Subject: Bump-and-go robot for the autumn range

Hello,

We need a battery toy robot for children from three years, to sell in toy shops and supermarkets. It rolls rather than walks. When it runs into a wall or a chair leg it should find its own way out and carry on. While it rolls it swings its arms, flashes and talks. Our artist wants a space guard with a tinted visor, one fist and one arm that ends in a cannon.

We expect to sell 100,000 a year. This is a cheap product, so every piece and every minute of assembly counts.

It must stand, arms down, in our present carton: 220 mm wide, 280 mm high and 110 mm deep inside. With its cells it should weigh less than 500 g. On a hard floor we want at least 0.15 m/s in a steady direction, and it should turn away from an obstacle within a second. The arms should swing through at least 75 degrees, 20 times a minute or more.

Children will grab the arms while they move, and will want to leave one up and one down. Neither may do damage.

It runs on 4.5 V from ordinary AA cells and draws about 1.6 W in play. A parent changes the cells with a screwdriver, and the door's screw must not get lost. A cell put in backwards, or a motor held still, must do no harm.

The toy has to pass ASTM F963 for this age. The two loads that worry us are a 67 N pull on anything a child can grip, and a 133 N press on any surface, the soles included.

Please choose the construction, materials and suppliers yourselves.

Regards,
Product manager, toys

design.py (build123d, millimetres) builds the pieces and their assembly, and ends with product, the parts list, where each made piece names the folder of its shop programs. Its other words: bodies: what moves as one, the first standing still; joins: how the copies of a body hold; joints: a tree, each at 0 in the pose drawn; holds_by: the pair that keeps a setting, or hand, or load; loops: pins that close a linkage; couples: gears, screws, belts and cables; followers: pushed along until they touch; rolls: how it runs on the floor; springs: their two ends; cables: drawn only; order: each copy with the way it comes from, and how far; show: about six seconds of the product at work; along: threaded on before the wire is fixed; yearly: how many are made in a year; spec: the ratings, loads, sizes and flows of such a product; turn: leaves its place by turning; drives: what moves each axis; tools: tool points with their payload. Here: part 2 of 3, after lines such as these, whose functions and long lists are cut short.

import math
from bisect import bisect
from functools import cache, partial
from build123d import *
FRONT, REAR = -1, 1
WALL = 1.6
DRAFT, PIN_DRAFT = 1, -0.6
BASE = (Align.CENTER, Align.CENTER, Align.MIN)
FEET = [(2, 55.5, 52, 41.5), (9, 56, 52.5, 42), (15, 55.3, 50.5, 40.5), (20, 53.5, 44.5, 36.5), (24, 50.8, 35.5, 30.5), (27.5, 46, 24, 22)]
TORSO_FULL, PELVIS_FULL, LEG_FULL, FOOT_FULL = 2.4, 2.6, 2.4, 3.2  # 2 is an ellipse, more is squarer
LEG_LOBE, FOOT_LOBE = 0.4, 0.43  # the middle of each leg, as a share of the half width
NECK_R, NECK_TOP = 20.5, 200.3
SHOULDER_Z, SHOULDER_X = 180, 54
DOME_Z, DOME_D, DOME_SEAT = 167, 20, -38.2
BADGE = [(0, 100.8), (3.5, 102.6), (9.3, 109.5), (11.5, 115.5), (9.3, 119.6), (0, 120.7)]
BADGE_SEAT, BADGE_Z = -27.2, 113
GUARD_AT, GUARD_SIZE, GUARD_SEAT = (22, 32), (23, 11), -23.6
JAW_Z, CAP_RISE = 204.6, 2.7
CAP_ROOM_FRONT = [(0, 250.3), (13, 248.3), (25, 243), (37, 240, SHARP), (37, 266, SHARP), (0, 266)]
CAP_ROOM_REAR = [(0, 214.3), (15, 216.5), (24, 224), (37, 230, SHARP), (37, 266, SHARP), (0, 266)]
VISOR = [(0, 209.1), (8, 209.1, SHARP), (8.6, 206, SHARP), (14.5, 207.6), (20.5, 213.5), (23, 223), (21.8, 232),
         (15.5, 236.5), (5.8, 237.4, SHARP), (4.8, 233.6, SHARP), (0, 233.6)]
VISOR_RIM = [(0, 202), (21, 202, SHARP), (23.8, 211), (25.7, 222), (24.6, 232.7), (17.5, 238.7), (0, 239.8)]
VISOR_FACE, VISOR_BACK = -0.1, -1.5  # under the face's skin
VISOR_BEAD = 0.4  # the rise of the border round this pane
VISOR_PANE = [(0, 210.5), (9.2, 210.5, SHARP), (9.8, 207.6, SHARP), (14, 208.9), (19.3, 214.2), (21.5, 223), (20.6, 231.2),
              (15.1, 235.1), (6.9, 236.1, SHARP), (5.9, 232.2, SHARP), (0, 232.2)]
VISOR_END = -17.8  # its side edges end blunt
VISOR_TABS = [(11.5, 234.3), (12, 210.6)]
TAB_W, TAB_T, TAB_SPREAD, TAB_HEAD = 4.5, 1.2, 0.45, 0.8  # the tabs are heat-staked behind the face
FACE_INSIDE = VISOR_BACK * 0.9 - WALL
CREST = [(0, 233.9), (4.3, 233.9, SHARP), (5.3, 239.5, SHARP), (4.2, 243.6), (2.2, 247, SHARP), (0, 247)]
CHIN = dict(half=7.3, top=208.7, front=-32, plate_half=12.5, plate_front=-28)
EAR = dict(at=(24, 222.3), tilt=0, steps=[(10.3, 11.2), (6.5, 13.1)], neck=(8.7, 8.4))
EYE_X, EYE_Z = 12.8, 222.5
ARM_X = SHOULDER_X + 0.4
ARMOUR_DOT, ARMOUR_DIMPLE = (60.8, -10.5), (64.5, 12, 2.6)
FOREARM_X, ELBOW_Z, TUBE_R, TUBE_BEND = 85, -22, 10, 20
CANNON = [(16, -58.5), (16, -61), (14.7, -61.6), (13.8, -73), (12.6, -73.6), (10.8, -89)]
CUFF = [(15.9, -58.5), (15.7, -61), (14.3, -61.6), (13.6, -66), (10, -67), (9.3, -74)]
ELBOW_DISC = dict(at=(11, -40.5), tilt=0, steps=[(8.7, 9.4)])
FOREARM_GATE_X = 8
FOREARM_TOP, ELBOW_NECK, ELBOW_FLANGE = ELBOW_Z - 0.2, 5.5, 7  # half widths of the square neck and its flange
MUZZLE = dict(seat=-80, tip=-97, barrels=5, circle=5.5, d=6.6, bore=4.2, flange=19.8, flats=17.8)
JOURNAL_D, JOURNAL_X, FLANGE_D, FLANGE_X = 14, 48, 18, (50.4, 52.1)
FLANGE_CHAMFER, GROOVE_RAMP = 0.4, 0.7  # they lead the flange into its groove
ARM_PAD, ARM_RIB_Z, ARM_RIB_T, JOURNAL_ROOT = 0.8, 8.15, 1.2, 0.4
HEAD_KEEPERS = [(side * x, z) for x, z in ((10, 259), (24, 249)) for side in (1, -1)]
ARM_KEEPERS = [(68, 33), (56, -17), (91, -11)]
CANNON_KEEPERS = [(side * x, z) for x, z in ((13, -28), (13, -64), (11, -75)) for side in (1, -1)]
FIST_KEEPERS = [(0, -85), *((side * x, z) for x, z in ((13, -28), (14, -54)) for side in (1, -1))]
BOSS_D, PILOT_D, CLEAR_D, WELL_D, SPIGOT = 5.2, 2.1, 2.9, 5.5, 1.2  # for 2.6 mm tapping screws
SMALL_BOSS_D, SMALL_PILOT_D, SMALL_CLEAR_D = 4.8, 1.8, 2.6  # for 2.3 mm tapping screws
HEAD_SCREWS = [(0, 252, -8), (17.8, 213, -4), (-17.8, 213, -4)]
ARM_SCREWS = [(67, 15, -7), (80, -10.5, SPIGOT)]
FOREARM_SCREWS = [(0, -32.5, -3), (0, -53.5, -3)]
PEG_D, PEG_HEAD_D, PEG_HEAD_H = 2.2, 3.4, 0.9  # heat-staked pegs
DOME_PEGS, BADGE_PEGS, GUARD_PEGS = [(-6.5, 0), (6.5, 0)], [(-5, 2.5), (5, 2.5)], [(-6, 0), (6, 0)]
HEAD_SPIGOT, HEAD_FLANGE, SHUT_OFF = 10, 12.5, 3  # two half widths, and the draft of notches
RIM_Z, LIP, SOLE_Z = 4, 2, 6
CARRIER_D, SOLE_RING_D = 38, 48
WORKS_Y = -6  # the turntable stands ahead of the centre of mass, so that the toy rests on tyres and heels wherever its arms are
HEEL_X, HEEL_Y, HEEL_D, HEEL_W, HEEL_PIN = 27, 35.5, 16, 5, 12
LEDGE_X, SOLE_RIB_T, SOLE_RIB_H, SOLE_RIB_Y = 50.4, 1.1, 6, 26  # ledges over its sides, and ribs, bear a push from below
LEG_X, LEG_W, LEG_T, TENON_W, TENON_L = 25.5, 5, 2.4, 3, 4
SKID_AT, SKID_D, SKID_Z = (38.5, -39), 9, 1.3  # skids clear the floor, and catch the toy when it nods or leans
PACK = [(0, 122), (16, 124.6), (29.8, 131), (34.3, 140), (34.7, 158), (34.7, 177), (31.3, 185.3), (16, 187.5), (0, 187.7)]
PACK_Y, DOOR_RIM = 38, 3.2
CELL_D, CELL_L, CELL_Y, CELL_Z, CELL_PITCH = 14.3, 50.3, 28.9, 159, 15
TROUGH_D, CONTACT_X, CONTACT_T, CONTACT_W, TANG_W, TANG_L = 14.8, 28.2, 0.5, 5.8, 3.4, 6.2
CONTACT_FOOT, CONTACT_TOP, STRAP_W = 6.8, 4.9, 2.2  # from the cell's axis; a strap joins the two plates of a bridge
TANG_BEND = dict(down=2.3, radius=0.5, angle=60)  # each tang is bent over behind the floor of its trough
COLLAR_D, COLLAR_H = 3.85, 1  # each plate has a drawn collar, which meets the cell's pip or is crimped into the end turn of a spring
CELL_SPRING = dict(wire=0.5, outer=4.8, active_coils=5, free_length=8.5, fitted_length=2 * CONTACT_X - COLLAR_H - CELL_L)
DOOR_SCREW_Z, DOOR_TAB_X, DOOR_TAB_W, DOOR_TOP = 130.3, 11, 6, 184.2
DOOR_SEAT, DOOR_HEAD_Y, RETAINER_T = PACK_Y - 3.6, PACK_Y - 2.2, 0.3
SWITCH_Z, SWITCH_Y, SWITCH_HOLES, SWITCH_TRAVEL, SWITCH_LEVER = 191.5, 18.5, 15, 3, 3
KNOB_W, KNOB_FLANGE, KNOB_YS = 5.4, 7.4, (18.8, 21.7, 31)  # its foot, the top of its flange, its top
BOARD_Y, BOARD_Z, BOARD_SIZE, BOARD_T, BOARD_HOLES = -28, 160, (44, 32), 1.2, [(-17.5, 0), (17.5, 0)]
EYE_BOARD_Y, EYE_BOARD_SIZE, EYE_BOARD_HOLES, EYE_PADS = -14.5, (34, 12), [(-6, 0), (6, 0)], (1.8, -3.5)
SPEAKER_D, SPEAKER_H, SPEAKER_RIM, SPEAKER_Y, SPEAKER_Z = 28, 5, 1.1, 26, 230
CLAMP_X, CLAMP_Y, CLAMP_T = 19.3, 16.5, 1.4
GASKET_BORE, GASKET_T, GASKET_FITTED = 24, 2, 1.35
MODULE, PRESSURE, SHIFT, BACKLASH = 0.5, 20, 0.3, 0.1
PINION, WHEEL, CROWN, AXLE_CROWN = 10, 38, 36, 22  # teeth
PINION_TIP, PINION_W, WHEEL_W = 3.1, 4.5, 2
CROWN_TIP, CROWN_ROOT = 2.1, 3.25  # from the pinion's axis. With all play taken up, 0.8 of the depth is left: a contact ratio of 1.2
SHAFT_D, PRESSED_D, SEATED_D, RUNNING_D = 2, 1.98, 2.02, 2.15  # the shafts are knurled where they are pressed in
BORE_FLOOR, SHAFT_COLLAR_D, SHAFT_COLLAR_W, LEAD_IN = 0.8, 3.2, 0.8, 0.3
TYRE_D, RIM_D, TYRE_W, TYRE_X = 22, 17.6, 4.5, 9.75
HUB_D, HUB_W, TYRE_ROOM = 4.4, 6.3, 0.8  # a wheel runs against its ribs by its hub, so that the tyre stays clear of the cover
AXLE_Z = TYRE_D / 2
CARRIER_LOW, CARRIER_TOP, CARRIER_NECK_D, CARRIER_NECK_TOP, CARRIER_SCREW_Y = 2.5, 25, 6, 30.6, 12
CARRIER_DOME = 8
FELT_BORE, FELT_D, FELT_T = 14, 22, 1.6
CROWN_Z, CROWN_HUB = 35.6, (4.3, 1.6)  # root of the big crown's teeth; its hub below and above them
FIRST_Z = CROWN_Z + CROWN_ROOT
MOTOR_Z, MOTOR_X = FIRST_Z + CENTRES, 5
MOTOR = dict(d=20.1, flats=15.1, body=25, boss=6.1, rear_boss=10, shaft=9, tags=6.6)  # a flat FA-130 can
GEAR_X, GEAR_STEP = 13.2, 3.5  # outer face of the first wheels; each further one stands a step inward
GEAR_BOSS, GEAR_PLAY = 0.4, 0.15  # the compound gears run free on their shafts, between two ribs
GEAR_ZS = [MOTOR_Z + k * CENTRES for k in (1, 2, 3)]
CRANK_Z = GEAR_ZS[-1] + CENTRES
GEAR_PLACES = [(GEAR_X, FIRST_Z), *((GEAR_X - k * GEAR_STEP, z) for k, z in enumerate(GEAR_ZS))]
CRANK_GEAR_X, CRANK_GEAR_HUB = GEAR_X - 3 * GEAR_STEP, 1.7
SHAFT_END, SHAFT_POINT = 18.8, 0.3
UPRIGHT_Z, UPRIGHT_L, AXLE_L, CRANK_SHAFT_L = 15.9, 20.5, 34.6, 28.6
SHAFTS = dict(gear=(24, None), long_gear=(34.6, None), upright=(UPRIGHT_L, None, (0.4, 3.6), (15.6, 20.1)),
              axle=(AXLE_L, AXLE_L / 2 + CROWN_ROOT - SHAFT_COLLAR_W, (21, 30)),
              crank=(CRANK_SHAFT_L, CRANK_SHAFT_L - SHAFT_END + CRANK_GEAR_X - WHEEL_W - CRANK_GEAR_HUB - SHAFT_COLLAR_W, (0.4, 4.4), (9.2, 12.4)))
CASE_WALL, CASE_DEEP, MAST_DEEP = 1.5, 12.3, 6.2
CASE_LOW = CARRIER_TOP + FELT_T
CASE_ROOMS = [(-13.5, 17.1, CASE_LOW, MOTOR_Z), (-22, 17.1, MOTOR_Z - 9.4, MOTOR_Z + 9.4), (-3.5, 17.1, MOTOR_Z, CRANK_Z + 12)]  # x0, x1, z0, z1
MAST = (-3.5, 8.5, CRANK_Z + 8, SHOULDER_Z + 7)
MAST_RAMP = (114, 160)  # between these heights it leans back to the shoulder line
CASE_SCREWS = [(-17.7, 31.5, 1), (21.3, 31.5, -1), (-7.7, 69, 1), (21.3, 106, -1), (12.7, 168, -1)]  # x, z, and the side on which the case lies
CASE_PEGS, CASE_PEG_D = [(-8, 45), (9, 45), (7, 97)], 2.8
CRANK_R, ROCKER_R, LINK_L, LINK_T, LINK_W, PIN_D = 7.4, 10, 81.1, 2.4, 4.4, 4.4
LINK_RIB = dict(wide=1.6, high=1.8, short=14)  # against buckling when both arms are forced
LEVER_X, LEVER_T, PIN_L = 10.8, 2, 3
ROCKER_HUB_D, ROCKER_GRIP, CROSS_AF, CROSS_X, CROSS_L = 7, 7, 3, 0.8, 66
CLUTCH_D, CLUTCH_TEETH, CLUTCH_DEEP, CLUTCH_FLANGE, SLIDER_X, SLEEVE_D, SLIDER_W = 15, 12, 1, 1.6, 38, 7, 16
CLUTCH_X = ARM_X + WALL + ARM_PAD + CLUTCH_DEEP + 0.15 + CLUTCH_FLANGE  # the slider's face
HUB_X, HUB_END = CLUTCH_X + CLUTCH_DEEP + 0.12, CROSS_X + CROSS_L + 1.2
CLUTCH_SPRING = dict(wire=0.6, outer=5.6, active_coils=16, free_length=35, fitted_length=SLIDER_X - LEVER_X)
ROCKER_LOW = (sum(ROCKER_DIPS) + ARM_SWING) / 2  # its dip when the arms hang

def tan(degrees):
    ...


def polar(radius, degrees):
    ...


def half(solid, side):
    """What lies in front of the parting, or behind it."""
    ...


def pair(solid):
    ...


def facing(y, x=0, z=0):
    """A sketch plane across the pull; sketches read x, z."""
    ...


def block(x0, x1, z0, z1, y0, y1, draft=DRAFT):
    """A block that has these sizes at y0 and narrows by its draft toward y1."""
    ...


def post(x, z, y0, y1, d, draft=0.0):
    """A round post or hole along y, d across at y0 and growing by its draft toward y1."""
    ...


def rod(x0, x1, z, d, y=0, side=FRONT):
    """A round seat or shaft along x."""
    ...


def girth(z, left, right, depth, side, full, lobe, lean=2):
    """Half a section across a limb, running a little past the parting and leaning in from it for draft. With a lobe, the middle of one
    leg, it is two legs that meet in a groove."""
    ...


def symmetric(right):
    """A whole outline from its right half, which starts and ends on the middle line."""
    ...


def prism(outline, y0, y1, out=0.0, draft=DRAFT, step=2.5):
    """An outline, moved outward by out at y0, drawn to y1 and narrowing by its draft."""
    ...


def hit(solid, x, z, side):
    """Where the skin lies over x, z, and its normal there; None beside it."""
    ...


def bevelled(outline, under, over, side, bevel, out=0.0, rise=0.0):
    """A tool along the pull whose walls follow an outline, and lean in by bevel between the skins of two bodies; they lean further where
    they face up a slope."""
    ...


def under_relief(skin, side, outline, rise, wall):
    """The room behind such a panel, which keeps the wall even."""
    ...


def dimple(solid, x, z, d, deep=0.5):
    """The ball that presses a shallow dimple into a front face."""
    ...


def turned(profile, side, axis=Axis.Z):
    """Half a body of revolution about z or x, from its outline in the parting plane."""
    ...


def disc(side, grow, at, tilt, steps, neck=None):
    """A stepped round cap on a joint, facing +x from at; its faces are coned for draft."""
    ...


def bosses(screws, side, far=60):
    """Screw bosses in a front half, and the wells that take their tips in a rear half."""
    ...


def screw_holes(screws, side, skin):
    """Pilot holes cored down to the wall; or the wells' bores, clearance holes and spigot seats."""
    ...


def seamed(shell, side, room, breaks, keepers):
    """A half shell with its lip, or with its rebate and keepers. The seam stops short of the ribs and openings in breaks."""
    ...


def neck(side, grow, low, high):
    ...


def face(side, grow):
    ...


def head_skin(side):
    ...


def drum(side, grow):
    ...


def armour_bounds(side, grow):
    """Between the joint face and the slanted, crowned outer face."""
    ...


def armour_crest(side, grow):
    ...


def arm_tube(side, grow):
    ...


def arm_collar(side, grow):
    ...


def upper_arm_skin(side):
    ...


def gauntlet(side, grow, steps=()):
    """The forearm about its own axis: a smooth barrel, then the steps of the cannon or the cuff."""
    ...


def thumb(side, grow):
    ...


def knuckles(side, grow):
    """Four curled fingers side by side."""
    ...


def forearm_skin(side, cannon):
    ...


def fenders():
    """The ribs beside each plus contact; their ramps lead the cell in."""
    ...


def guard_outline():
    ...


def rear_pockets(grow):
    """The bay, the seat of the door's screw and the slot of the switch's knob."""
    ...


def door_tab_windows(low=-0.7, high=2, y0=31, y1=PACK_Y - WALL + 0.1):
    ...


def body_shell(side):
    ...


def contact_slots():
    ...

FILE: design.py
@cache
def make_body_rear():
    with BuildPart() as rear:
        add(body_shell(REAR))
        add(rear_pockets(0), mode=Mode.SUBTRACT)
        add(fenders())
        add(prism(symmetric(PACK), PACK_Y - WALL - 0.1, PACK_Y + 1, -DOOR_RIM, -2, step=5), mode=Mode.SUBTRACT)  # the door lies flush
        add([*door_tab_windows(), *door_tab_windows(-3, 0, PACK_Y - WALL, PACK_Y - 4), *contact_slots()], mode=Mode.SUBTRACT)
        add(post(0, DOOR_SCREW_Z, PACK_Y - 3, PACK_Y - 12, SMALL_PILOT_D), mode=Mode.SUBTRACT)
        add(pair(post(SWITCH_HOLES / 2, SWITCH_Z, SWITCH_Y - 1, SWITCH_Y + 6.6, SMALL_PILOT_D, PIN_DRAFT)), mode=Mode.SUBTRACT)
        add(pair(block(HEEL_X - 3, HEEL_X + 3, 0, HEEL_D + 0.8, 30, 50, -1)), mode=Mode.SUBTRACT)
    return rear.part


# Head

def head_opening(side, past=0.0):
    inside = HEAD_SPIGOT - WALL
    return block(-inside, inside, 190 - past, 204, 0, inside * side, SHUT_OFF)


@cache
def head_room(side, wall):
    chin_z = NECK_TOP + 0.1
    with BuildPart() as room:
        add(face(side, -wall) & block(-50, 50, JAW_Z + wall, 280, 0, 50 * side))
        add(under_relief(face, side, symmetric(CAP_ROOM_FRONT if side == FRONT else CAP_ROOM_REAR), CAP_RISE, wall))
        if side == FRONT:
            # The face behind the visor
            add(block(-40, 40, 195, VISOR_RIM[-1][1], -9, -40, -2) - face(side, FACE_INSIDE + WALL - wall), mode=Mode.SUBTRACT)
            add(block(-4.4 + wall, 4.4 - wall, CREST[0][1] + wall, 244, -20, -33.2 + wall, 2) & face(side, 2 - wall))
            add(block(-CHIN["half"] - 0.6 + wall, CHIN["half"] + 0.6 - wall, chin_z + 0.5 + wall,
                      CHIN["top"] - wall, -12, CHIN["front"] + 0.5 + wall, 1.2))
            add(block(wall - CHIN["plate_half"], CHIN["plate_half"] - wall, chin_z + 0.3 + wall, JAW_Z + 1.7 - wall, -12, CHIN["plate_front"] + wall))
        add(neck(side, -wall, chin_z + wall, 210))
        add(pair(disc(side, -wall, **EAR)))
    return room.part


def speaker_seat():
    return post(0, SPEAKER_Z, SPEAKER_Y - 2, 40, SPEAKER_D + 3, 1).cut(post(0, SPEAKER_Z, SPEAKER_Y, 10, SPEAKER_D + 0.3, 2),
            post(0, SPEAKER_Z, 41, 10, SPEAKER_D - 3.6, 0.6))


def head_shell(side):
    if side == FRONT:
        fittings = [post(x, EYE_Z + z, EYE_BOARD_Y, -40, SMALL_BOSS_D, 0.6) for x, z in EYE_BOARD_HOLES]
    else:
        fittings = [speaker_seat(), *pair(post(CLAMP_X, SPEAKER_Z, CLAMP_Y, 40, SMALL_BOSS_D, 0.6))]
    flange_top = NECK_TOP - WALL - 0.4
    with BuildPart() as shell:
        add(head_skin(side))
        add(block(-HEAD_SPIGOT, HEAD_SPIGOT, flange_top - 1, NECK_TOP + 1, 0, HEAD_SPIGOT * side, SHUT_OFF))
        add(block(-HEAD_FLANGE, HEAD_FLANGE, flange_top - 1.8, flange_top + 0.1, 0, HEAD_FLANGE * side))
        add(bosses(HEAD_SCREWS, side, 0))
        add(head_room(side, WALL).cut(*bosses(HEAD_SCREWS, side), *fittings), mode=Mode.SUBTRACT)
        add([head_opening(side), *screw_holes(HEAD_SCREWS[:1], side, head_skin(side)), *screw_holes(HEAD_SCREWS[1:], side, face(side, VISOR_BACK))],
            mode=Mode.SUBTRACT)
    return seamed(shell.part, side, partial(head_room, REAR), [*bosses(HEAD_SCREWS, REAR), head_opening(REAR)], HEAD_KEEPERS)


def visor_tab(x, z, grow, draft=0.0):
    return block(x - TAB_W / 2 - grow, x + TAB_W / 2 + grow, z - TAB_T / 2 - grow, z + TAB_T / 2 + grow, -34, -17, draft)


@cache
def make_head_front():
    with BuildPart() as front:
        add(head_shell(FRONT))
        add(bevelled(symmetric(VISOR), face(FRONT, VISOR_BACK), face(FRONT, 2.2), FRONT, -0.9, 0.5) - face(FRONT, VISOR_BACK), mode=Mode.SUBTRACT)
        for x, z in VISOR_TABS:
            add(pair(visor_tab(x, z, 0.1)), mode=Mode.SUBTRACT)
        add(pair(post(EYE_X, EYE_Z, -15, -40, 4.4)), mode=Mode.SUBTRACT)
        add([post(x, EYE_Z + z, EYE_BOARD_Y + 1, EYE_BOARD_Y - 12, SMALL_PILOT_D, PIN_DRAFT) for x, z in EYE_BOARD_HOLES], mode=Mode.SUBTRACT)
    return front.part


@cache
def make_head_rear():
    grille = [(0, 0), *(polar(4.6, a) for a in range(0, 360, 60)), *(polar(9.2, a) for a in range(0, 360, 30))]
    with BuildPart() as rear:
        add(head_shell(REAR))
        add([post(x, SPEAKER_Z + z, SPEAKER_Y, 45, 2.2) for x, z in grille], mode=Mode.SUBTRACT)
        add(pair(post(CLAMP_X, SPEAKER_Z, CLAMP_Y - 1, CLAMP_Y + 7.5, SMALL_PILOT_D, PIN_DRAFT)), mode=Mode.SUBTRACT)
    return rear.part


@cache
def make_visor(staked=True):
    """As moulded, its tabs are plain, and longer by what makes their heads."""
    head_top, head_area = FACE_INSIDE - 0.04, (TAB_W + 2 * TAB_SPREAD) * (TAB_T + 2 * TAB_SPREAD)
    tab_end = head_top - (TAB_HEAD / 2 if staked else TAB_HEAD * head_area / (TAB_W * TAB_T))
    with BuildPart() as visor:
        add(face(FRONT, VISOR_FACE + VISOR_BEAD) & prism(symmetric(VISOR), VISOR_END, -40, -0.1, 0))
        add(prism(symmetric(VISOR_PANE), VISOR_END - 0.5, -40, draft=-1) - face(FRONT, VISOR_FACE), mode=Mode.SUBTRACT)
        add(face(FRONT, VISOR_BACK + 0.04), mode=Mode.SUBTRACT)
        for x, z in VISOR_TABS:
            add(pair((visor_tab(x, z, 0.1, 0.6) & face(FRONT, VISOR_FACE - 0.7)) - face(FRONT, tab_end)))
            if staked:
                add(pair((visor_tab(x, z, TAB_SPREAD) & face(FRONT, head_top)) - face(FRONT, head_top - TAB_HEAD)))
    return visor.part


# Arms

def upper_arm_openings(side, past=0.0):
    """The bore for the clutch slider's sleeve, that of the elbow, and room for the scar of the forearm's gate."""
    inside, gate_x = ELBOW_NECK - WALL, FOREARM_X + FOREARM_GATE_X
    return [rod(JOURNAL_X - 1 - past, ARM_X + 3, 0, SLEEVE_D + 0.25, side=-side),
            block(FOREARM_X - inside, FOREARM_X + inside, ELBOW_Z - 6 - past, ELBOW_Z + 3, 0, inside * side, SHUT_OFF),
            block(gate_x - 1.6, gate_x + 1.6, ELBOW_Z - 0.5, ELBOW_Z + 0.5, 0, 1.8 * side, SHUT_OFF)]


@cache
def upper_arm_room(side, wall):
    with BuildPart() as room:
        add(drum(side, -wall))
        add(armour_crest(side, -wall))
        add(armour_bounds(side, -wall), mode=Mode.INTERSECT)
        add(arm_collar(side, -wall))
        add(arm_tube(side, -wall))
    return room.part


def arm_fittings(side):
    """Screw bosses, the pad and the two ribs behind the journal, and a rib that stops the end of the clutch hub."""
    near, far, rib_end = ARM_RIB_Z, ARM_RIB_Z + ARM_RIB_T, ARM_SCREWS[1][0] + 2
    return [*bosses(ARM_SCREWS, side), *(block(ARM_X, rib_end, *sorted((way * near, way * far)), 0, 30 * side, -0.55) for way in (1, -1)),
            block(ARM_X, ARM_X + WALL + ARM_PAD, -near - 0.5, near + 0.5, 0, 30 * side, -0.6),
            block(HUB_END + 0.3, FOREARM_X + 1, -0.5, 0.5, 0, 30 * side, -0.55)]


def journal(side):
    """The arm's pivot, with a rounded root and a chamfered flange."""
    r, rim, (x0, x1) = JOURNAL_D / 2, FLANGE_D / 2, FLANGE_X
    with BuildSketch(Plane.XZ) as pivot:
        Polygon((JOURNAL_X, 0), (ARM_X + 1, 0), (ARM_X + 1, r + 1), (ARM_X + 0.15, r + 1), (ARM_X + 0.15, r), (JOURNAL_X, r), align=None)
        fillet(pivot.vertices().sort_by_distance((ARM_X, 0, r))[0], JOURNAL_ROOT + 0.15)
    flange = turned([(x0 - 1, 0), (x1 + 1, 0), (x1 + 1, rim - FLANGE_CHAMFER - 1), (x1 - FLANGE_CHAMFER, rim), (x0 - 1, rim)], side, Axis.X)
    return [turned(pivot.sketch.face(), side, Axis.X), flange & block(x0, x1, -20, 20, 0, 10 * side, 0.6)]


@cache
def upper_arm(side):
    flange_top = FOREARM_TOP - WALL - 0.15
    with BuildPart() as arm:
        add(upper_arm_skin(side))
        if side == FRONT:
            place, _ = hit(drum(side, 1.3), *ARMOUR_DOT, side)
            add(post(*ARMOUR_DOT, place.Y + 3.5, place.Y - 4, 9.4, -8) & drum(side, 2))
            add([dimple(drum(side, 2), *ARMOUR_DOT, 5, 0.9), dimple(drum(side, 1.3), *ARMOUR_DIMPLE)], mode=Mode.SUBTRACT)
        add(journal(side))
        add(block(FOREARM_X - ELBOW_NECK, FOREARM_X + ELBOW_NECK, flange_top - 1, ELBOW_Z + 1, 0, ELBOW_NECK * side, SHUT_OFF))
        add(block(FOREARM_X - ELBOW_FLANGE, FOREARM_X + ELBOW_FLANGE, flange_top - 1.8, flange_top, 0, ELBOW_FLANGE * side))
        add(bosses(ARM_SCREWS, side, 0))
        add(upper_arm_room(side, WALL).cut(*arm_fittings(side)), mode=Mode.SUBTRACT)
        add([*upper_arm_openings(side), *screw_holes(ARM_SCREWS[:1], side, drum(side, 0)), *screw_holes(ARM_SCREWS[1:], side, upper_arm_skin(side))],
            mode=Mode.SUBTRACT)
    breaks = [*arm_fittings(REAR), block(FOREARM_X - 12, FOREARM_X + 12, ELBOW_Z - 1, ELBOW_Z + 1.8, 0, 2)]
    return seamed(arm.part, side, partial(upper_arm_room, REAR), breaks, ARM_KEEPERS)


def make_left_arm_front():
    return upper_arm(FRONT)


def make_left_arm_rear():
    return upper_arm(REAR)


def make_right_arm_front():
    with BuildPart() as arm:
        add(upper_arm(FRONT).mirror(Plane.YZ))
    return arm.part


def make_right_arm_rear():
    with BuildPart() as arm:
        add(upper_arm(REAR).mirror(Plane.YZ))
    return arm.part


def forearm_openings(side, cannon, past=0.0):
    wide = ELBOW_NECK + 0.08
    openings = [block(-wide, wide, FOREARM_TOP - 3, FOREARM_TOP + 1 + past, 0, wide * side, SHUT_OFF)]
    if cannon:
        r = MUZZLE["circle"] + MUZZLE["d"] / 2 + 0.15
        openings.append(Solid.make_cylinder(r, 18 + past, Plane((0, 0, MUZZLE["seat"] + 4), x_dir=(0, -side, 0), z_dir=(0, 0, -1))))
    return openings


@cache
def forearm_room(side, cannon, wall):
    with BuildPart() as room:
        add(gauntlet(side, -wall, tuple(CANNON if cannon else CUFF)))
        add(pair(disc(side, -wall, **ELBOW_DISC)))
        if cannon and wall == WALL:  # a groove for the muzzle's flange
            add(block(-30, 30, MUZZLE["seat"] + 1.6, 0, 0, 30 * side), mode=Mode.INTERSECT)
            flats = MUZZLE["flats"] / 2 + 0.3
            add(Solid.make_cylinder(MUZZLE["flange"] / 2 + 0.15, 9, Plane((0, 0, MUZZLE["seat"] - 5), x_dir=(0, -side, 0))) & block(-flats,
                    flats, MUZZLE["seat"] - 1.65, MUZZLE["seat"] + 0.15, 0, 12 * side, 0.6))
        if not cannon:
            add(knuckles(side, -wall))
            add(thumb(side, -wall))
    return room.part


@cache
def forearm(side, cannon):
    with BuildPart() as shell:
        add(forearm_skin(side, cannon))
        add(bosses(FOREARM_SCREWS, side, 0))
        add(forearm_room(side, cannon, WALL).cut(*bosses(FOREARM_SCREWS, side)), mode=Mode.SUBTRACT)
        add([*forearm_openings(side, cannon), *screw_holes(FOREARM_SCREWS, side, forearm_skin(side, cannon))], mode=Mode.SUBTRACT)
    breaks = [*bosses(FOREARM_SCREWS, REAR), block(-9, 9, FOREARM_TOP - 3, FOREARM_TOP + 1, 0, 2)]
    if cannon:
        breaks.append(block(-15, 15, MUZZLE["tip"], MUZZLE["seat"] + 1.6, 0, 2))
    return seamed(shell.part, side, partial(forearm_room, REAR, cannon), breaks, CANNON_KEEPERS if cannon else FIST_KEEPERS)


def make_fist_front():
    return forearm(FRONT, False)


def make_fist_rear():
    return forearm(REAR, False)


def make_cannon_front():
    return forearm(FRONT, True)


def make_cannon_rear():
    return forearm(REAR, True)


@cache
def make_muzzle():
    """The cluster of barrels, pointing up from its flange."""
    length = MUZZLE["seat"] - MUZZLE["tip"]
    with BuildPart() as muzzle:
        with BuildSketch():
            Circle(MUZZLE["flange"] / 2)
            Rectangle(MUZZLE["flats"], 30, mode=Mode.INTERSECT)
        extrude(amount=1.4)
        with PolarLocations(MUZZLE["circle"], MUZZLE["barrels"], 90):
            Cone(MUZZLE["d"] / 2, MUZZLE["d"] / 2 - length * tan(0.6), length, align=BASE)
        Cone(MUZZLE["circle"] + 0.6, MUZZLE["circle"] + 0.3, length - 0.5, align=BASE)
        with Locations((0, 0, 1.4)):
            with PolarLocations(MUZZLE["circle"], MUZZLE["barrels"], 90):
                Cone(MUZZLE["bore"] / 2 - length * tan(0.6), MUZZLE["bore"] / 2, length, align=BASE, mode=Mode.SUBTRACT)
            Cone(1.8, 2.1, length, align=BASE, mode=Mode.SUBTRACT)
    return muzzle.part


# Caps that are heat-staked into the front shell. They stand on z = 0; as moulded, their pegs are plain

def pegs(places, top, staked):
    plain = WALL + PEG_HEAD_H * (PEG_HEAD_D / PEG_D) ** 2
    with BuildPart() as studs:
        with Locations(*[(x, y, top) for x, y in places]):
            Cylinder(PEG_D / 2, top + (WALL if staked else plain), align=(Align.CENTER, Align.CENTER, Align.MAX))
        if staked:
            with Locations(*[(x, y, -WALL - PEG_HEAD_H) for x, y in places]):
                Cylinder(PEG_HEAD_D / 2, PEG_HEAD_H, align=BASE)
    return studs.part


def lying(solid):
    """Turns what was drawn toward the front so that it points up."""
    return solid.rotate(Axis.X, -90)


@cache
def make_chest_dome(staked=True):
    r, rim, top = DOME_D / 2, 2.2, 5.4
    with BuildPart() as dome:
        with BuildSketch(Plane.XZ):
            with BuildLine():
                Polyline((r - 1.3, rim - 0.9), (r - 1.3, 0), (r, 0), (r, rim))
                TangentArc((0, top), (r, rim), tangent=(1, 0))
                Line((0, top), (0, top - 1.4))
                TangentArc((0, top - 1.4), (r - 1.3, rim - 0.9), tangent=(1, 0))
            make_face()
        revolve(axis=Axis.Z)
        add(pegs(DOME_PEGS, 3.3, staked))
    return dome.part


@cache
def make_badge(staked=True):
    outline = [(x, z - BADGE_Z) for x, z in symmetric(BADGE)]
    high = 3.2
    with BuildPart() as badge:
        add(lying(prism(outline, 0, -high, draft=2)))
        fillet(badge.faces().sort_by(Axis.Z)[-1].edges(), 0.7)
        with BuildSketch(Plane.XY.offset(high)):  # the raised triangle
            with Locations((0, 0.6)):
                Polygon((-8.8, 4), (0, -8.6), (8.8, 4), align=None)
            fillet(vertices(), 1.4)
        extrude(amount=0.7, taper=30)
        add(lying(prism(outline, 1, 1.4 - high, -1.4, 2)), mode=Mode.SUBTRACT)
        add(pegs(BADGE_PEGS, high - 1, staked))
    return badge.part


@cache
def make_instep_guard(staked=True):
    high = 4.6
    with BuildPart() as guard:
        add(lying(prism(guard_outline(), 0, -high, draft=2)))
        fillet(guard.faces().sort_by(Axis.Z)[-1].edges(), 1.2)
        add(lying(prism(guard_outline(), 1, 1.4 - high, -1.3, 2)), mode=Mode.SUBTRACT)
        with Locations((0, 0, high)):  # grooves
            with GridLocations(1, 3, 1, 2):
                Box(GUARD_SIZE[0] - 8, 1.2, 0.8, mode=Mode.SUBTRACT)
        add(pegs(GUARD_PEGS, high - 1, staked))
    return guard.part


# Door, speaker clamp and sole

def door_well(grow):
    return post(0, DOOR_SCREW_Z, max(DOOR_HEAD_Y - grow, DOOR_SEAT + RETAINER_T), PACK_Y + (2 if grow < 1 else -1), 5.2 + 2 * grow, 1)


@cache
def make_battery_door():
    with BuildPart() as door:
        add(prism(symmetric(PACK), PACK_Y - WALL, PACK_Y, -DOOR_RIM - 0.2, 2, step=5))
        with BuildSketch(facing(PACK_Y, 0, CELL_Z + 1)):
            Ellipse(23, 18)
            Ellipse(21.5, 16.5, mode=Mode.SUBTRACT)
        extrude(amount=-0.5)
        add(pair(block(DOOR_TAB_X - DOOR_TAB_W / 2, DOOR_TAB_X + DOOR_TAB_W / 2, DOOR_TOP - 2.4, DOOR_TOP + 1.4, PACK_Y - WALL, PACK_Y - WALL - 1.2)))
        add(door_well(1.4))
        add([door_well(0), post(0, DOOR_SCREW_Z, 30, 40, SMALL_CLEAR_D), *pair(post(26.5, 169, PACK_Y - 0.4, 40, 3.4, 20))], mode=Mode.SUBTRACT)
    return door.part


@cache
def make_speaker_clamp():
    high = SPEAKER_Y - SPEAKER_RIM - GASKET_FITTED - CLAMP_Y + CLAMP_T
    with BuildPart() as clamp:
        with BuildSketch():
            SlotCenterToCenter(2 * CLAMP_X, 6.4)
            with GridLocations(2 * CLAMP_X, 1, 2, 1):
                Circle(SMALL_CLEAR_D / 2, mode=Mode.SUBTRACT)
        extrude(amount=CLAMP_T)
        Cone(SPEAKER_D / 2, SPEAKER_D / 2 - 0.2, high, align=BASE)
        Cone(SPEAKER_D / 2 - 1.7, SPEAKER_D / 2 - 1.5, high, align=BASE, mode=Mode.SUBTRACT)
    return clamp.part


def make_speaker_gasket():
    return washer(GASKET_BORE, SPEAKER_D, GASKET_T)  # drawn free; the clamp squeezes it by a third


@cache
def make_switch_knob():
    """A cap over the switch's lever; its flange keeps it behind the slot."""
    foot, flange, top = KNOB_YS
    with BuildPart() as knob:
        with BuildSketch():
            Rectangle(KNOB_W, KNOB_FLANGE)
        extrude(amount=flange - foot, taper=DRAFT)
        with BuildSketch():
            Rectangle(KNOB_W - 0.1, KNOB_W)
        extrude(amount=top - foot, taper=0.6)
        fillet(knob.faces().sort_by(Axis.Z)[-1].edges(), 0.8)
        with BuildSketch():
            Rectangle(SWITCH_LEVER + 0.02, SWITCH_LEVER + 0.02)
        extrude(amount=top - foot - 1.4, taper=0.6, mode=Mode.SUBTRACT)
    return knob.part


def pillar(wide, deep, high, draft):
    """An upright block that narrows by its draft."""
    return block(-wide / 2, wide / 2, -deep / 2, deep / 2, 0, high, draft).rotate(Axis.X, 90)

@cache
def make_sole():
    _, wide, front, rear = FEET[1]
    inset, top, pin_z, leg_y = WALL + 0.35, SOLE_Z + WALL, HEEL_D / 2, WORKS_Y - LEG_T / 2
    outlines = [Face(girth(SOLE_Z, inset - wide, wide - inset, deep - inset, side, FOOT_FULL, FOOT_LOBE * wide))
                for side, deep in ((FRONT, front), (REAR, rear))]
    skids = [(SKID_AT[0], SKID_AT[1], SKID_Z), (-SKID_AT[0], SKID_AT[1], SKID_Z)]
    with BuildPart() as sole:
        for outline, side in zip(outlines, (FRONT, REAR)):
            add(half(Solid.extrude(outline, (0, 0, WALL)), side))
        Box(2 * (wide - inset) - 0.3, 200, 50, mode=Mode.INTERSECT)
        with Locations((0, WORKS_Y, RIM_Z)):  # the ring round the turntable
            Cone(SOLE_RING_D / 2 - 0.5, SOLE_RING_D / 2, SOLE_Z - RIM_Z + 0.5, align=BASE)
            Cylinder(CARRIER_D / 2 + 1.2, 10, align=BASE, mode=Mode.SUBTRACT)
        with Locations((0, WORKS_Y, RIM_Z + WALL)):
            Cone(SOLE_RING_D / 2 - 2, SOLE_RING_D / 2 - 1.5, 3, align=BASE, mode=Mode.SUBTRACT)
        with Locations(*skids):
            Cone(SKID_D / 2 - 1.5, SKID_D / 2, SOLE_Z - SKID_Z + 0.5, align=BASE)
        fillet(sole.edges().group_by(Axis.Z)[0], 1.5)
        with Locations(*[(x, y, z + WALL) for x, y, z in skids]):
            Cone(SKID_D / 2 - 2.8, SKID_D / 2 - 1.4, top - SKID_Z - WALL, align=BASE, mode=Mode.SUBTRACT)
        with BuildSketch(Plane.XY.offset(SOLE_Z)):  # a sunk panel under each foot
            with GridLocations(78, 1, 2, 1):
                RectangleRounded(20, 40, 2)
        extrude(amount=0.3, mode=Mode.SUBTRACT)
        with BuildSketch(Plane.XY.offset(top)):  # ribs
            with Locations((0, WORKS_Y)):
                with GridLocations(1, 2 * SOLE_RIB_Y, 1, 2):
                    Rectangle(2 * LEDGE_X - 8, SOLE_RIB_T)
                with GridLocations(2 * LEG_X, 1, 2, 1):
                    Rectangle(SOLE_RIB_T, 2 * SOLE_RIB_Y)
            with Locations(*[(side * (LEG_X + LEDGE_X - 1.5) / 2, leg_y) for side in (1, -1)]):
                Rectangle(LEDGE_X - 1.5 - LEG_X, SOLE_RIB_T)
        extrude(amount=SOLE_RIB_H, taper=0.55)
        with Locations((LEG_X, leg_y, top), (-LEG_X, leg_y, top)):  # sockets for the gearbox's legs
            add(pillar(TENON_W + 2.8, LEG_T + 2.8, SOLE_RIB_H, 0.6))
            Box(TENON_W - 0.04, LEG_T - 0.04, SOLE_RIB_H, align=BASE, mode=Mode.SUBTRACT)
            add(Pos(0, 0, SOLE_RIB_H - 0.5) * pillar(TENON_W - 0.04, LEG_T - 0.04, 1, -30), mode=Mode.SUBTRACT)
        with Locations((HEEL_X, HEEL_Y, top), (-HEEL_X, HEEL_Y, top)):  # seats that pinch the heel wheels' pins
            Box(HEEL_PIN + 2.6, 4.8, pin_z + 1 - top, align=BASE)
            with Locations((0, 0, pin_z - SHAFT_D / 2 - top)):
                Box(HEEL_PIN + 0.2, SHAFT_D - 0.08, 4, align=BASE, mode=Mode.SUBTRACT)
            add(Pos(0, 0, pin_z + 0.5 - top) * pillar(HEEL_PIN + 0.2, SHAFT_D - 0.08, 1, -30), mode=Mode.SUBTRACT)
            with Locations((0, 2, 0)):
                Box(HEEL_W + 0.6, HEEL_D + 5.4, 10, mode=Mode.SUBTRACT)
    return sole.part


def spoked_wheel(rim_d, width, bore, hub_w=0.0):
    """Hub, web and rim of even thickness, about z and centred on z = 0."""
    with BuildPart() as wheel:
        Cylinder(rim_d / 2, width)
        with BuildSketch(Plane.XY.offset(0.75)):
            Circle(rim_d / 2 - 1.4)
            Circle(2.6, mode=Mode.SUBTRACT)
        recess = extrude(amount=width, mode=Mode.SUBTRACT)
        add(recess.mirror(Plane.XY), mode=Mode.SUBTRACT)
        if hub_w:
            Cylinder(HUB_D / 2, hub_w)
        Cylinder(bore / 2, 20, mode=Mode.SUBTRACT)
        chamfer(wheel.edges().filter_by(GeomType.CIRCLE).group_by(SortBy.RADIUS)[0], LEAD_IN)
    return wheel.part


@cache
def make_heel_wheel():
    with BuildPart() as wheel:
        add(spoked_wheel(HEEL_D, HEEL_W, RUNNING_D))
        fillet(wheel.edges().filter_by(GeomType.CIRCLE).group_by(SortBy.RADIUS)[-1], 0.8)
    return wheel.part


def tyred_wheel(bore):
    with BuildPart() as wheel:
        add(spoked_wheel(RIM_D, TYRE_W, bore, HUB_W))
        with BuildSketch(Plane.XY.offset(-0.7)):  # the bead that keeps the tyre on
            Circle(RIM_D / 2 + 0.4)
            Circle(RIM_D / 2 - 0.5, mode=Mode.SUBTRACT)
        extrude(amount=1.4)
    return wheel.part


@cache
def make_drive_wheel():
    return tyred_wheel(PRESSED_D)


@cache
def make_free_wheel():
    return tyred_wheel(RUNNING_D)


@cache
def make_tyre():
    with BuildPart() as tyre:
        Cylinder(TYRE_D / 2, TYRE_W)
        fillet(tyre.edges().filter_by(GeomType.CIRCLE), 0.9)
        Cylinder(RIM_D / 2 - 0.25, TYRE_W, mode=Mode.SUBTRACT)  # stretched on
        Cylinder(RIM_D / 2 + 0.25, 1.5, mode=Mode.SUBTRACT)
    return tyre.part


# Turntable

AXLE_RIB_T = 1.1
# The first rib takes the thrust of the axle crown; the free wheel runs between the other two
AXLE_RIBS = [x + way * (HUB_W / 2 + play + AXLE_RIB_T / 2) for x, way, play in ((TYRE_X, 1, 0.05), (-TYRE_X, -1, 0.15), (-TYRE_X, 1, 0.15))]


def carrier_drum(depth, corner, less=0.0):
    """The outside of a round-cornered drum, or what lies so far under it."""
    r, high = CARRIER_D / 2 - less, depth - less
    with BuildPart() as solid:
        Cone(r, r - high * tan(DRAFT), high, align=BASE)
        if corner > less:
            fillet(solid.edges().group_by(Axis.Z)[-1], corner - less)
    return solid.part


def carrier_half(depth, corner):
    """A drum open at z = 0 and depth high, with ribs that seat half of the axle."""
    r, wall = CARRIER_D / 2, 1.5
    with BuildPart() as drum_half:
        add(carrier_drum(depth, corner))
        add(carrier_drum(depth, corner, wall), mode=Mode.SUBTRACT)
        for x in AXLE_RIBS:
            with BuildSketch():
                with Locations((x, 0)):
                    Rectangle(AXLE_RIB_T, 8)
            extrude(amount=depth - wall + 0.2, taper=-0.6)
        with Locations(Plane.YZ):
            Cylinder(RUNNING_D / 2, 2 * (r - wall) - 1, mode=Mode.SUBTRACT)
    return drum_half.part


@cache
def make_carrier():
    """Drawn up from the axle."""
    high, wall = CARRIER_TOP - AXLE_Z, 1.5
    with BuildPart() as carrier:
        add(carrier_half(high, CARRIER_DOME))
        with Locations((0, 0, high)):
            Cylinder(FELT_BORE / 2 - 0.15, FELT_T - 0.6, align=BASE)  # a ring centres the felt
            Cylinder(FELT_BORE / 2 - 1.15, FELT_T, align=BASE, mode=Mode.SUBTRACT)
            Cone(CARRIER_NECK_D / 2 + 0.03, CARRIER_NECK_D / 2 - 0.04, CARRIER_NECK_TOP - CARRIER_TOP, align=BASE)
            Cone(CARRIER_NECK_D / 2 - 0.3, CARRIER_NECK_D / 2 - 0.2, 5, align=(Align.CENTER, Align.CENTER, Align.MAX))
            Cylinder(RUNNING_D / 2, 20, mode=Mode.SUBTRACT)
        chamfer(carrier.edges().filter_by(lambda e: e.geom_type == GeomType.CIRCLE and e.is_closed).group_by(SortBy.RADIUS)[0], LEAD_IN)
        with Locations((0, CARRIER_SCREW_Y, -SPIGOT), (0, -CARRIER_SCREW_Y, -SPIGOT)):
            Cone(BOSS_D / 2, BOSS_D / 2 + 0.2, high - wall + SPIGOT + 0.2, align=BASE)
            Cone(PILOT_D / 2, PILOT_D / 2 - 0.14, high - wall + SPIGOT, align=BASE, mode=Mode.SUBTRACT)
    return carrier.part


def cover_wells(grow):
    deep = AXLE_Z - CARRIER_LOW
    return [Solid.make_cone(WELL_D / 2 + grow, WELL_D / 2 + grow + 0.15, deep, Plane((0, y, SPIGOT + WALL - grow)))
            for y in (CARRIER_SCREW_Y, -CARRIER_SCREW_Y)]


@cache
def make_carrier_cover():
    """Drawn upside down, from the axle toward the floor."""
    deep = AXLE_Z - CARRIER_LOW
    places = [(0, CARRIER_SCREW_Y), (0, -CARRIER_SCREW_Y)]
    with BuildPart() as cover:
        add(carrier_half(deep, 1.2))
        with Locations(*places):
            Cone(WELL_D / 2 + 1.2, WELL_D / 2 + 1.35, deep - 1, align=BASE)
            Cylinder(BOSS_D / 2 + 0.1, SPIGOT, align=BASE, mode=Mode.SUBTRACT)
            Cylinder(CLEAR_D / 2, deep, align=BASE, mode=Mode.SUBTRACT)
        add(cover_wells(0), mode=Mode.SUBTRACT)
        with Locations((TYRE_X, 0, deep - 1.5), (-TYRE_X, 0, deep - 1.5)):
            Box(TYRE_W + 2 * TYRE_ROOM, 19, 2, align=BASE, mode=Mode.SUBTRACT)
    return cover.part


def make_felt_ring():
    return washer(FELT_BORE, FELT_D, FELT_T)


# Gears. Each lies about z, with a pinion's tooth or a wheel's gap toward +x

def involute(angle):
    return math.tan(angle) - angle


def half_tooth(teeth, shift, r):
    """Half the angle that a tooth fills at radius r, in degrees."""
    pitch, pressure = MODULE * teeth / 2, math.radians(PRESSURE)
    thick = MODULE * (math.pi / 2 + 2 * shift * math.tan(pressure)) - BACKLASH / 2
    return math.degrees(thick / (2 * pitch) + involute(pressure) - involute(math.acos(min(1, pitch * math.cos(pressure) / r))))


def spur(teeth):
    shift, pitch = SHIFT if teeth == PINION else -SHIFT, MODULE * teeth / 2
    root, base = pitch + MODULE * (shift - 1.25), pitch * math.cos(math.radians(PRESSURE))
    tip = PINION_TIP if teeth == PINION else pitch + MODULE * (1 + shift)
    edges = []
    for k in range(teeth):
        middle = (k + (0 if teeth == PINION else 0.5)) * 360 / teeth
        at = lambda r, way, turn=0: polar(r, middle + turn + way * half_tooth(teeth, shift, r))
        edges += [Edge.make_line(at(root, -1), at(base, -1)), Edge.make_three_point_arc(at(base, -1), at((base + tip) / 2, -1), at(tip, -1)),
                  Edge.make_line(at(tip, -1), at(tip, 1)),
                  Edge.make_three_point_arc(at(tip, 1), at((base + tip) / 2, 1), at(base, 1)), Edge.make_line(at(base, 1), at(root, 1)),
                  Edge.make_line(at(root, 1), at(root, -1, 360 / teeth))]
    return Face(Wire(edges))


def shaft_bore(d, mouth, end, through=False):
    """The room for a shaft that enters along z at mouth, with a lead-in at each open end."""
    r, lead = d / 2, math.copysign(LEAD_IN, end - mouth)
    far = [(r, end - lead), (r + LEAD_IN, end)] if through else [(r, end)]
    outline = [(0, mouth), (r + LEAD_IN, mouth), (r, mouth + lead), *far, (0, end)]
    return Solid.revolve(Face(Wire.make_polygon([(x, 0, z) for x, z in outline])), 360, Axis.Z)


def geared(*layers):
    """Toothed layers (teeth, width), one on another."""
    z = 0
    with BuildPart() as gear:
        for teeth, width in layers:
            with BuildSketch(Plane.XY.offset(z)):
                add(spur(teeth))
            extrude(amount=width)
            z += width
    return gear.part


@cache
def make_pinion():
    with BuildPart() as pinion:
        add(geared((PINION, PINION_W)))
        add(shaft_bore(PRESSED_D, PINION_W, BORE_FLOOR), mode=Mode.SUBTRACT)
    return pinion.part


@cache
def make_compound_gear():
    with BuildPart() as gear:
        add(geared((WHEEL, WHEEL_W), (PINION, PINION_W)))
        with Locations((0, 0, -GEAR_BOSS)):  # a thrust boss at each end
            Cylinder(1.95, WHEEL_W + PINION_W + 2 * GEAR_BOSS, align=BASE)
        add(shaft_bore(RUNNING_D, -GEAR_BOSS, WHEEL_W + PINION_W + GEAR_BOSS, through=True), mode=Mode.SUBTRACT)
    return gear.part


@cache
def make_crank_gear():
    with BuildPart() as gear:
        add(geared((WHEEL, WHEEL_W)))
        Cylinder(2.8, WHEEL_W + CRANK_GEAR_HUB, align=BASE)
        add(shaft_bore(PRESSED_D, 0, WHEEL_W + CRANK_GEAR_HUB, through=True), mode=Mode.SUBTRACT)
    return gear.part


def crown_tooth(teeth):
    """A face tooth on +x that rises from z = 0. At each radius it is the rack that the pinion meets there."""
    pitch = MODULE * teeth / 2

    def across(r):
        rolling, lean = r * PINION / teeth, math.tan(math.acos(pitch * math.cos(math.radians(PRESSURE)) / r))
        thick = 2 * math.pi * r / teeth - 2 * rolling * math.radians(half_tooth(PINION, SHIFT, rolling)) - BACKLASH
        root, tip = (min(thick / 2 + (level - rolling) * lean, math.pi * r / teeth - 0.1) for level in (CROWN_ROOT, CROWN_TIP))
        return Wire.make_polygon([(r, -root, 0), (r, root, 0), (r, tip, CROWN_ROOT - CROWN_TIP), (r, -tip, CROWN_ROOT - CROWN_TIP)])

    return Solid.make_loft([across(pitch - 0.15), across(pitch + 0.6 + teeth / 120)], ruled=True)


def crown(teeth, hub_d, below, above, floor=0.0):
    with BuildPart() as gear:
        with Locations((0, 0, -WALL)):
            Cylinder(MODULE * teeth / 2 + 1.25, WALL, align=BASE)
        with Locations((0, 0, -below)):
            Cylinder(hub_d / 2, below + above, align=BASE)
        with PolarLocations(0, teeth, 180 / teeth):
            add(crown_tooth(teeth))
        add(shaft_bore(PRESSED_D, -below, above - floor, through=not floor), mode=Mode.SUBTRACT)
    return gear.part


@cache
def make_crown_gear():
    return crown(CROWN, CARRIER_NECK_D, *CROWN_HUB, BORE_FLOOR)


@cache
def make_axle_crown():
    return crown(AXLE_CROWN, 5.2, TYRE_X - HUB_W / 2 - CROWN_ROOT, 0)


def shaft(kind):
    length, collar = SHAFTS[kind][:2]
    with BuildPart() as wire:  # knurled where SHAFTS says
        Cylinder(SHAFT_D / 2, length, align=BASE)
        chamfer(wire.edges().filter_by(GeomType.CIRCLE), SHAFT_POINT)
        if collar:
            with Locations((0, 0, collar)):
                Cylinder(SHAFT_COLLAR_D / 2, SHAFT_COLLAR_W, align=BASE)
            fillet(wire.edges().filter_by(GeomType.CIRCLE).group_by(SortBy.RADIUS)[-1], 0.2)
    return wire.part


def make_axle():
    return shaft("axle")


def make_gear_shaft():
    return shaft("gear")


def make_long_gear_shaft():
    return shaft("long_gear")


def make_crank_shaft():
    return shaft("crank")


def make_upright_shaft():
    return shaft("upright")


# Gearbox

def case_parting(z):
    """Where the halves meet: in the plane of the gears, and above the ramp in that of the shoulder line."""
    return -WORKS_Y if z >= MAST_RAMP[1] else 0


def mast(side, wall):
    x0, x1, deep = MAST[0] + wall, MAST[1] - wall, MAST_DEEP - wall
    less = deep * tan(DRAFT)
    levels = [(MAST[2] + wall, less), *((z, 0) for z in MAST_RAMP), (MAST[3] - wall, -less)]
    return Solid.make_loft([Pos(0, case_parting(z), z) * Wire.make_polygon([(x0, 0, 0), (x1, 0, 0), (x1 - less, deep * side, rise),
                                                                            (x0 + less, deep * side, rise)]) for z, rise in levels], ruled=True)


def case_rooms(side, wall):
    return [*(block(x0 + wall, x1 - wall, z0 + wall, z1 - wall, 0, (CASE_DEEP - wall) * side) for x0, x1, z0, z1 in CASE_ROOMS), mast(side, wall)]


def case_seats(side, grow=0.0):
    """Half-round seats for the shafts; their blind ends take the thrust."""
    spans = [(FIRST_Z, "long_gear"), *((z, "gear") for z in GEAR_ZS)]
    seats = [(z, SHAFT_END - SHAFTS[kind][0] - 0.15 - grow, SEATED_D) for z, kind in spans]
    seats.append((CRANK_Z, CASE_ROOMS[2][0] - 1.5 - (0 if grow else 1), RUNNING_D))
    return [rod(left, SHAFT_END + 0.15 + grow, z, d + 2 * grow, side=-side) for z, left, d in seats]


def case_ribs(side):
    """The motor's front rib, the rib that carries the crown gear, and one at each end of each compound gear."""
    deep, right = (CASE_DEEP - 1) * side, CASE_ROOMS[0][1] - 0.7
    ribs = [block(MOTOR_X + 0.1, MOTOR_X + 1.4, MOTOR_Z - 7.4, MOTOR_Z + 7.4, 0, deep, -0.5),
            block(CASE_ROOMS[0][0] + 0.7, GEAR_X - WHEEL_W - 0.8, CROWN_Z - WALL - 1.4, CROWN_Z - WALL - 0.1, 0, deep, -0.5)]
    for x, z in GEAR_PLACES:
        left, room = CASE_ROOMS[0 if z < MOTOR_Z else 2][0] + 0.7, GEAR_BOSS + GEAR_PLAY
        ribs += [block(*ends, z - 0.55, z + 0.55, 0, deep, -0.5) for ends in ((left, x - WHEEL_W - PINION_W - room), (x + room, right))]
    return ribs


def case_leg(way, wall_x):
    """A flat leg that reaches round the turntable, and ends in a tenon."""
    foot, inner, outer, tenon = SOLE_Z + WALL + SOLE_RIB_H, LEG_X - LEG_W / 2, LEG_X + LEG_W / 2, TENON_W / 2
    outline = [(wall_x, CASE_LOW + 0.5), (inner, CASE_LOW - 5), (inner, foot), (LEG_X - tenon, foot), (LEG_X - tenon, foot - TENON_L),
               (LEG_X + tenon, foot - TENON_L), (LEG_X + tenon, foot), (outer, foot), (outer, CASE_LOW + 5), (outer - 4, CASE_LOW + 9),
               (wall_x, CASE_LOW + 9)]
    return Solid.extrude(Face(Wire.make_polygon([(way * x, 0, z) for x, z in outline])), (0, -LEG_T, 0))


def case_openings(side, past=0.0):
    rear = MOTOR_X - MOTOR["body"]
    return [rod(CASE_ROOMS[2][0] - 2.5 - past, 0, CRANK_Z, RUNNING_D, side=-side),
            rod(MAST[0] - 1 - past, MAST[1] + 1 + past, SHOULDER_Z, ROCKER_HUB_D + 0.25, -WORKS_Y, -side),
            rod(rear + 1, MOTOR_X + 2, MOTOR_Z, MOTOR["boss"] + 0.15, side=-side),
            rod(rear - 3 - past, rear + 1, MOTOR_Z, MOTOR["rear_boss"] + 0.2, side=-side),
            block(rear - 3 - past, rear + 1, MOTOR_Z - 1.8, MOTOR_Z + 1.8, 0, 8 * side, SHUT_OFF),
            Solid.make_cylinder(CARRIER_NECK_D / 2 + 0.13, 9 + past, Plane((0, 0, CASE_LOW - 1 - past), x_dir=(0, side, 0)))]


def gearbox(side):
    screws = [(x, z, case_parting(z)) for x, z, _ in CASE_SCREWS]
    with BuildPart() as case:
        add(case_rooms(side, 0))
        add([half(seat, side) for seat in case_seats(side, 1.3)])
        add([post(x, z, (CASE_DEEP - 0.5) * side, (CASE_DEEP + 2.5) * side, CASE_PEG_D, -1.5) for x, z in CASE_PEGS])
        for x, z, way in CASE_SCREWS:
            y = case_parting(z)
            add(block(*sorted((x, x + 5 * way)), z - 1.1, z + 1.1, y, y - 5 if side == FRONT else y + SPIGOT + WALL))
            if side == FRONT:
                add([post(x, z, y, y - 5.8, BOSS_D + 0.1, -0.6), post(x, z, y, y + SPIGOT, BOSS_D)])
            else:
                add(post(x, z, y, y + SPIGOT + WALL, BOSS_D + 2.4))
        if side == FRONT:
            add([case_leg(1, CASE_ROOMS[0][1] - 0.7), case_leg(-1, -CASE_ROOMS[0][0] - 0.7)])
        add(case_rooms(side, CASE_WALL), mode=Mode.SUBTRACT)
        add(case_ribs(side))
        add([*case_seats(side), *case_openings(side)], mode=Mode.SUBTRACT)
        if side == FRONT:
            add([post(x, z, y + SPIGOT + 1, y - 8, PILOT_D, PIN_DRAFT) for x, z, y in screws], mode=Mode.SUBTRACT)
        else:
            add([post(x, z, y - 1, y + SPIGOT, BOSS_D + 0.15) for x, z, y in screws], mode=Mode.SUBTRACT)
            add([post(x, z, y, y + 5, CLEAR_D) for x, z, y in screws], mode=Mode.SUBTRACT)
    return case.part


@cache
def make_gearbox_front():
    return gearbox(FRONT)


@cache
def make_gearbox_rear():
    return gearbox(REAR)


# Linkage and clutches. The levers' outer faces lie on z = 0, with the pin on +x

def lever(radius, hub_d):
    with BuildPart() as arm:
        with BuildSketch():
            with Locations((radius / 2, 0)):
                SlotCenterToCenter(radius, 6.4)
            Circle(hub_d / 2)
        extrude(amount=-LEVER_T)
        with Locations((radius, 0, -LEVER_T - 1.4)):
            Cylinder(PIN_D / 2, LEVER_T + 1.4 + PIN_L, align=BASE)
            Cylinder(SMALL_PILOT_D / 2, 20, mode=Mode.SUBTRACT)
    return arm.part


@cache
def make_crank():
    with BuildPart() as crank:
        add(lever(CRANK_R, 6.4))
        Cylinder(2.8, 5.5, align=(Align.CENTER, Align.CENTER, Align.MAX))
        add(shaft_bore(PRESSED_D, -5.5, CRANK_SHAFT_L - SHAFT_END - LEVER_X), mode=Mode.SUBTRACT)
    return crank.part


def hexagon_bore(deep, turn=0.0):
    """A blind bore under z = 0 that grips a shoulder shaft, with a lead-in."""
    with BuildPart() as bore:
        with BuildSketch():
            RegularPolygon(CROSS_AF / 2 - 0.02, 6, major_radius=False, rotation=turn)
        extrude(amount=-deep)
        Cone(CROSS_AF / 2 - 0.2, CROSS_AF / 2 + 0.45, 0.8, align=(Align.CENTER, Align.CENTER, Align.MAX))
    return bore.part


@cache
def make_rocker():
    collar, mouth = LEVER_X + MAST[0] - 0.3, LEVER_X - CROSS_X - ROCKER_GRIP
    bore = (Pos(0, 0, -mouth) * hexagon_bore(ROCKER_GRIP, 90 + ROCKER_LOW)).fuse(Solid.make_cone(2.05, 1.95, mouth, Plane.XY.reverse()))
    with BuildPart() as rocker:
        add(lever(ROCKER_R, ROCKER_HUB_D + 1.4))
        with Locations((0, 0, -2 * LEVER_X)):
            Cone(ROCKER_HUB_D / 2 - 0.15, ROCKER_HUB_D / 2, 2 * LEVER_X - collar, align=BASE)
        Cone(ROCKER_HUB_D / 2 + 0.5, ROCKER_HUB_D / 2 + 0.62, collar, align=(Align.CENTER, Align.CENTER, Align.MAX))
        add([bore, bore.mirror(Plane.XY.offset(-LEVER_X))], mode=Mode.SUBTRACT)
    return rocker.part


@cache
def make_link():
    with BuildPart() as link:
        with BuildSketch():
            Rectangle(LINK_L, LINK_W, align=(Align.MIN, Align.CENTER))
            with Locations((0, 0), (LINK_L, 0)):
                Circle(PIN_D / 2 + 1.8)
                Circle(PIN_D / 2 + 0.1, mode=Mode.SUBTRACT)
        extrude(amount=LINK_T)
        with BuildSketch(Plane.XY.offset(LINK_T)):
            with Locations((LINK_L / 2, 0)):
                SlotOverall(LINK_L - 2 * LINK_RIB["short"], LINK_RIB["wide"])
        extrude(amount=LINK_RIB["high"], taper=DRAFT)
    return link.part


@cache
def make_shoulder_shaft():
    with BuildPart() as bar:
        with BuildSketch():
            RegularPolygon(CROSS_AF / 2, 6, major_radius=False)
        extrude(amount=CROSS_L)
    return bar.part


def clutch_face(first):
    """A flange under z = 0 with V teeth on it, the first at this angle."""
    pitch, full = 360 / CLUTCH_TEETH, CLUTCH_DEEP + 0.3
    wide = lambda z: pitch / 2 * (1 - (z + 0.1) / full)
    across = lambda r: Wire.make_polygon([(r, way * r * tan(wide(z)), z) for way, z in ((-1, 0), (1, 0), (1, CLUTCH_DEEP), (-1, CLUTCH_DEEP))])
    with BuildPart() as face_:
        Cylinder(CLUTCH_D / 2, CLUTCH_FLANGE, align=(Align.CENTER, Align.CENTER, Align.MAX))
        with PolarLocations(0, CLUTCH_TEETH, first):
            add(Solid.make_loft([across(4.6), across(CLUTCH_D / 2 - 0.4)], ruled=True))
    return face_.part


@cache
def make_clutch_slider():
    length, bore = CLUTCH_X - SLIDER_X, CROSS_AF / math.sqrt(3) + 0.08
    with BuildPart() as slider:
        with BuildSketch():
            RectangleRounded(SLIDER_W, SLIDER_W, 1)
        extrude(amount=-CLUTCH_FLANGE)
        add(clutch_face(0))
        Cone(SLEEVE_D / 2 - length * tan(0.55), SLEEVE_D / 2, length, align=(Align.CENTER, Align.CENTER, Align.MAX))
        Cone(bore + length * tan(0.55), bore, length, align=(Align.CENTER, Align.CENTER, Align.MAX), mode=Mode.SUBTRACT)
    return slider.part


@cache
def make_clutch_hub():
    with BuildPart() as hub:
        add(clutch_face(180 / CLUTCH_TEETH))
        Cone(SLEEVE_D / 2 - 0.1, SLEEVE_D / 2, HUB_END - HUB_X, align=(Align.CENTER, Align.CENTER, Align.MAX))
        add(hexagon_bore(CROSS_X + CROSS_L - HUB_X), mode=Mode.SUBTRACT)
    return hub.part


def coil(wire, outer, fitted_length, **_):
    with BuildPart() as spring:
        Cylinder(outer / 2, fitted_length, align=BASE)
        Cylinder(outer / 2 - wire, fitted_length, align=BASE, mode=Mode.SUBTRACT)
    return spring.part


def make_clutch_spring():
    return coil(**CLUTCH_SPRING)


def make_cell_spring():
    return coil(**CELL_SPRING)


# Electrics

def contact_places(cells):
    return [((k - (cells - 1) / 2) * CELL_PITCH, 0) for k in range(cells)]


def contact_outline(cells):
    """A plate with a tang for each cell, one or two, joined by a strap over the fenders: corners and their radii."""
    half_w, strap, xs = CONTACT_W / 2, CONTACT_TOP - STRAP_W, [x for x, _ in contact_places(cells)]
    side = [(half_w, strap, 0.3), (half_w, -CONTACT_FOOT, 0.4), (TANG_W / 2, -CONTACT_FOOT, 0.3), (TANG_W / 2, -CONTACT_FOOT - TANG_L, 1)]
    plates = [(x + way * u, y, r) for x in xs for way in (-1, 1) for u, y, r in side[::-way]]
    return [*plates[1:-1], (xs[-1] + half_w, CONTACT_TOP, 1), (xs[0] - half_w, CONTACT_TOP, 1)]


WIRE_EYE = (0, 1.7 - CONTACT_FOOT - TANG_L), 1.2


def flat_contact(cells):
    corners = contact_outline(cells)
    with BuildPart() as plate:
        with BuildSketch() as blank:
            Polygon(*[(x, y) for x, y, _ in corners], align=None)
            for x, y, r in corners:
                fillet(blank.vertices().sort_by_distance((x, y, 0))[0], r)
            if cells == 1:
                with Locations(WIRE_EYE[0]):
                    Circle(WIRE_EYE[1] / 2, mode=Mode.SUBTRACT)
        extrude(amount=CONTACT_T)
        with Locations(*contact_places(cells)):
            Cylinder(COLLAR_D / 2, COLLAR_H, align=(Align.CENTER, Align.CENTER, Align.MAX))
            Cylinder((COLLAR_D - CONTACT_T) / 2, 4, mode=Mode.SUBTRACT)
    return plate.part


BEND_Y = -CONTACT_FOOT - TANG_BEND["down"]
BEND_ARC = (TANG_BEND["radius"] + CONTACT_T / 2) * math.radians(TANG_BEND["angle"])
BENT_OVER = Pos(0, BEND_Y, -TANG_BEND["radius"]) * Rot(TANG_BEND["angle"], 0, 0) * Pos(0, BEND_ARC - BEND_Y, TANG_BEND["radius"])


def contact(cells):
    """The plate as fitted."""
    flat = flat_contact(cells)
    with BuildPart() as plate:
        add(flat.split(Plane.ZX.offset(BEND_Y)))
        revolve(plate.faces().group_by(Axis.Y)[0], Axis((0, BEND_Y, -TANG_BEND["radius"]), (1, 0, 0)), TANG_BEND["angle"])
        add([BENT_OVER * tip for tip in (flat & Solid.make_box(60, 20, 4, Plane((-30, BEND_Y - BEND_ARC - 20, -2)))).solids()])
    return plate.part


def make_end_contact():
    return contact(1)


def make_bridge_contact():
    return contact(2)


def bare_board(size, holes):
    with BuildPart() as board:
        with BuildSketch():
            Rectangle(*size)
            with Locations(*holes):
                Circle(SMALL_CLEAR_D / 2, mode=Mode.SUBTRACT)
        extrude(amount=BOARD_T)
    return board.part


def make_sound_board():
    return bare_board(BOARD_SIZE, BOARD_HOLES)


def make_eye_board():
    return bare_board(EYE_BOARD_SIZE, EYE_BOARD_HOLES)
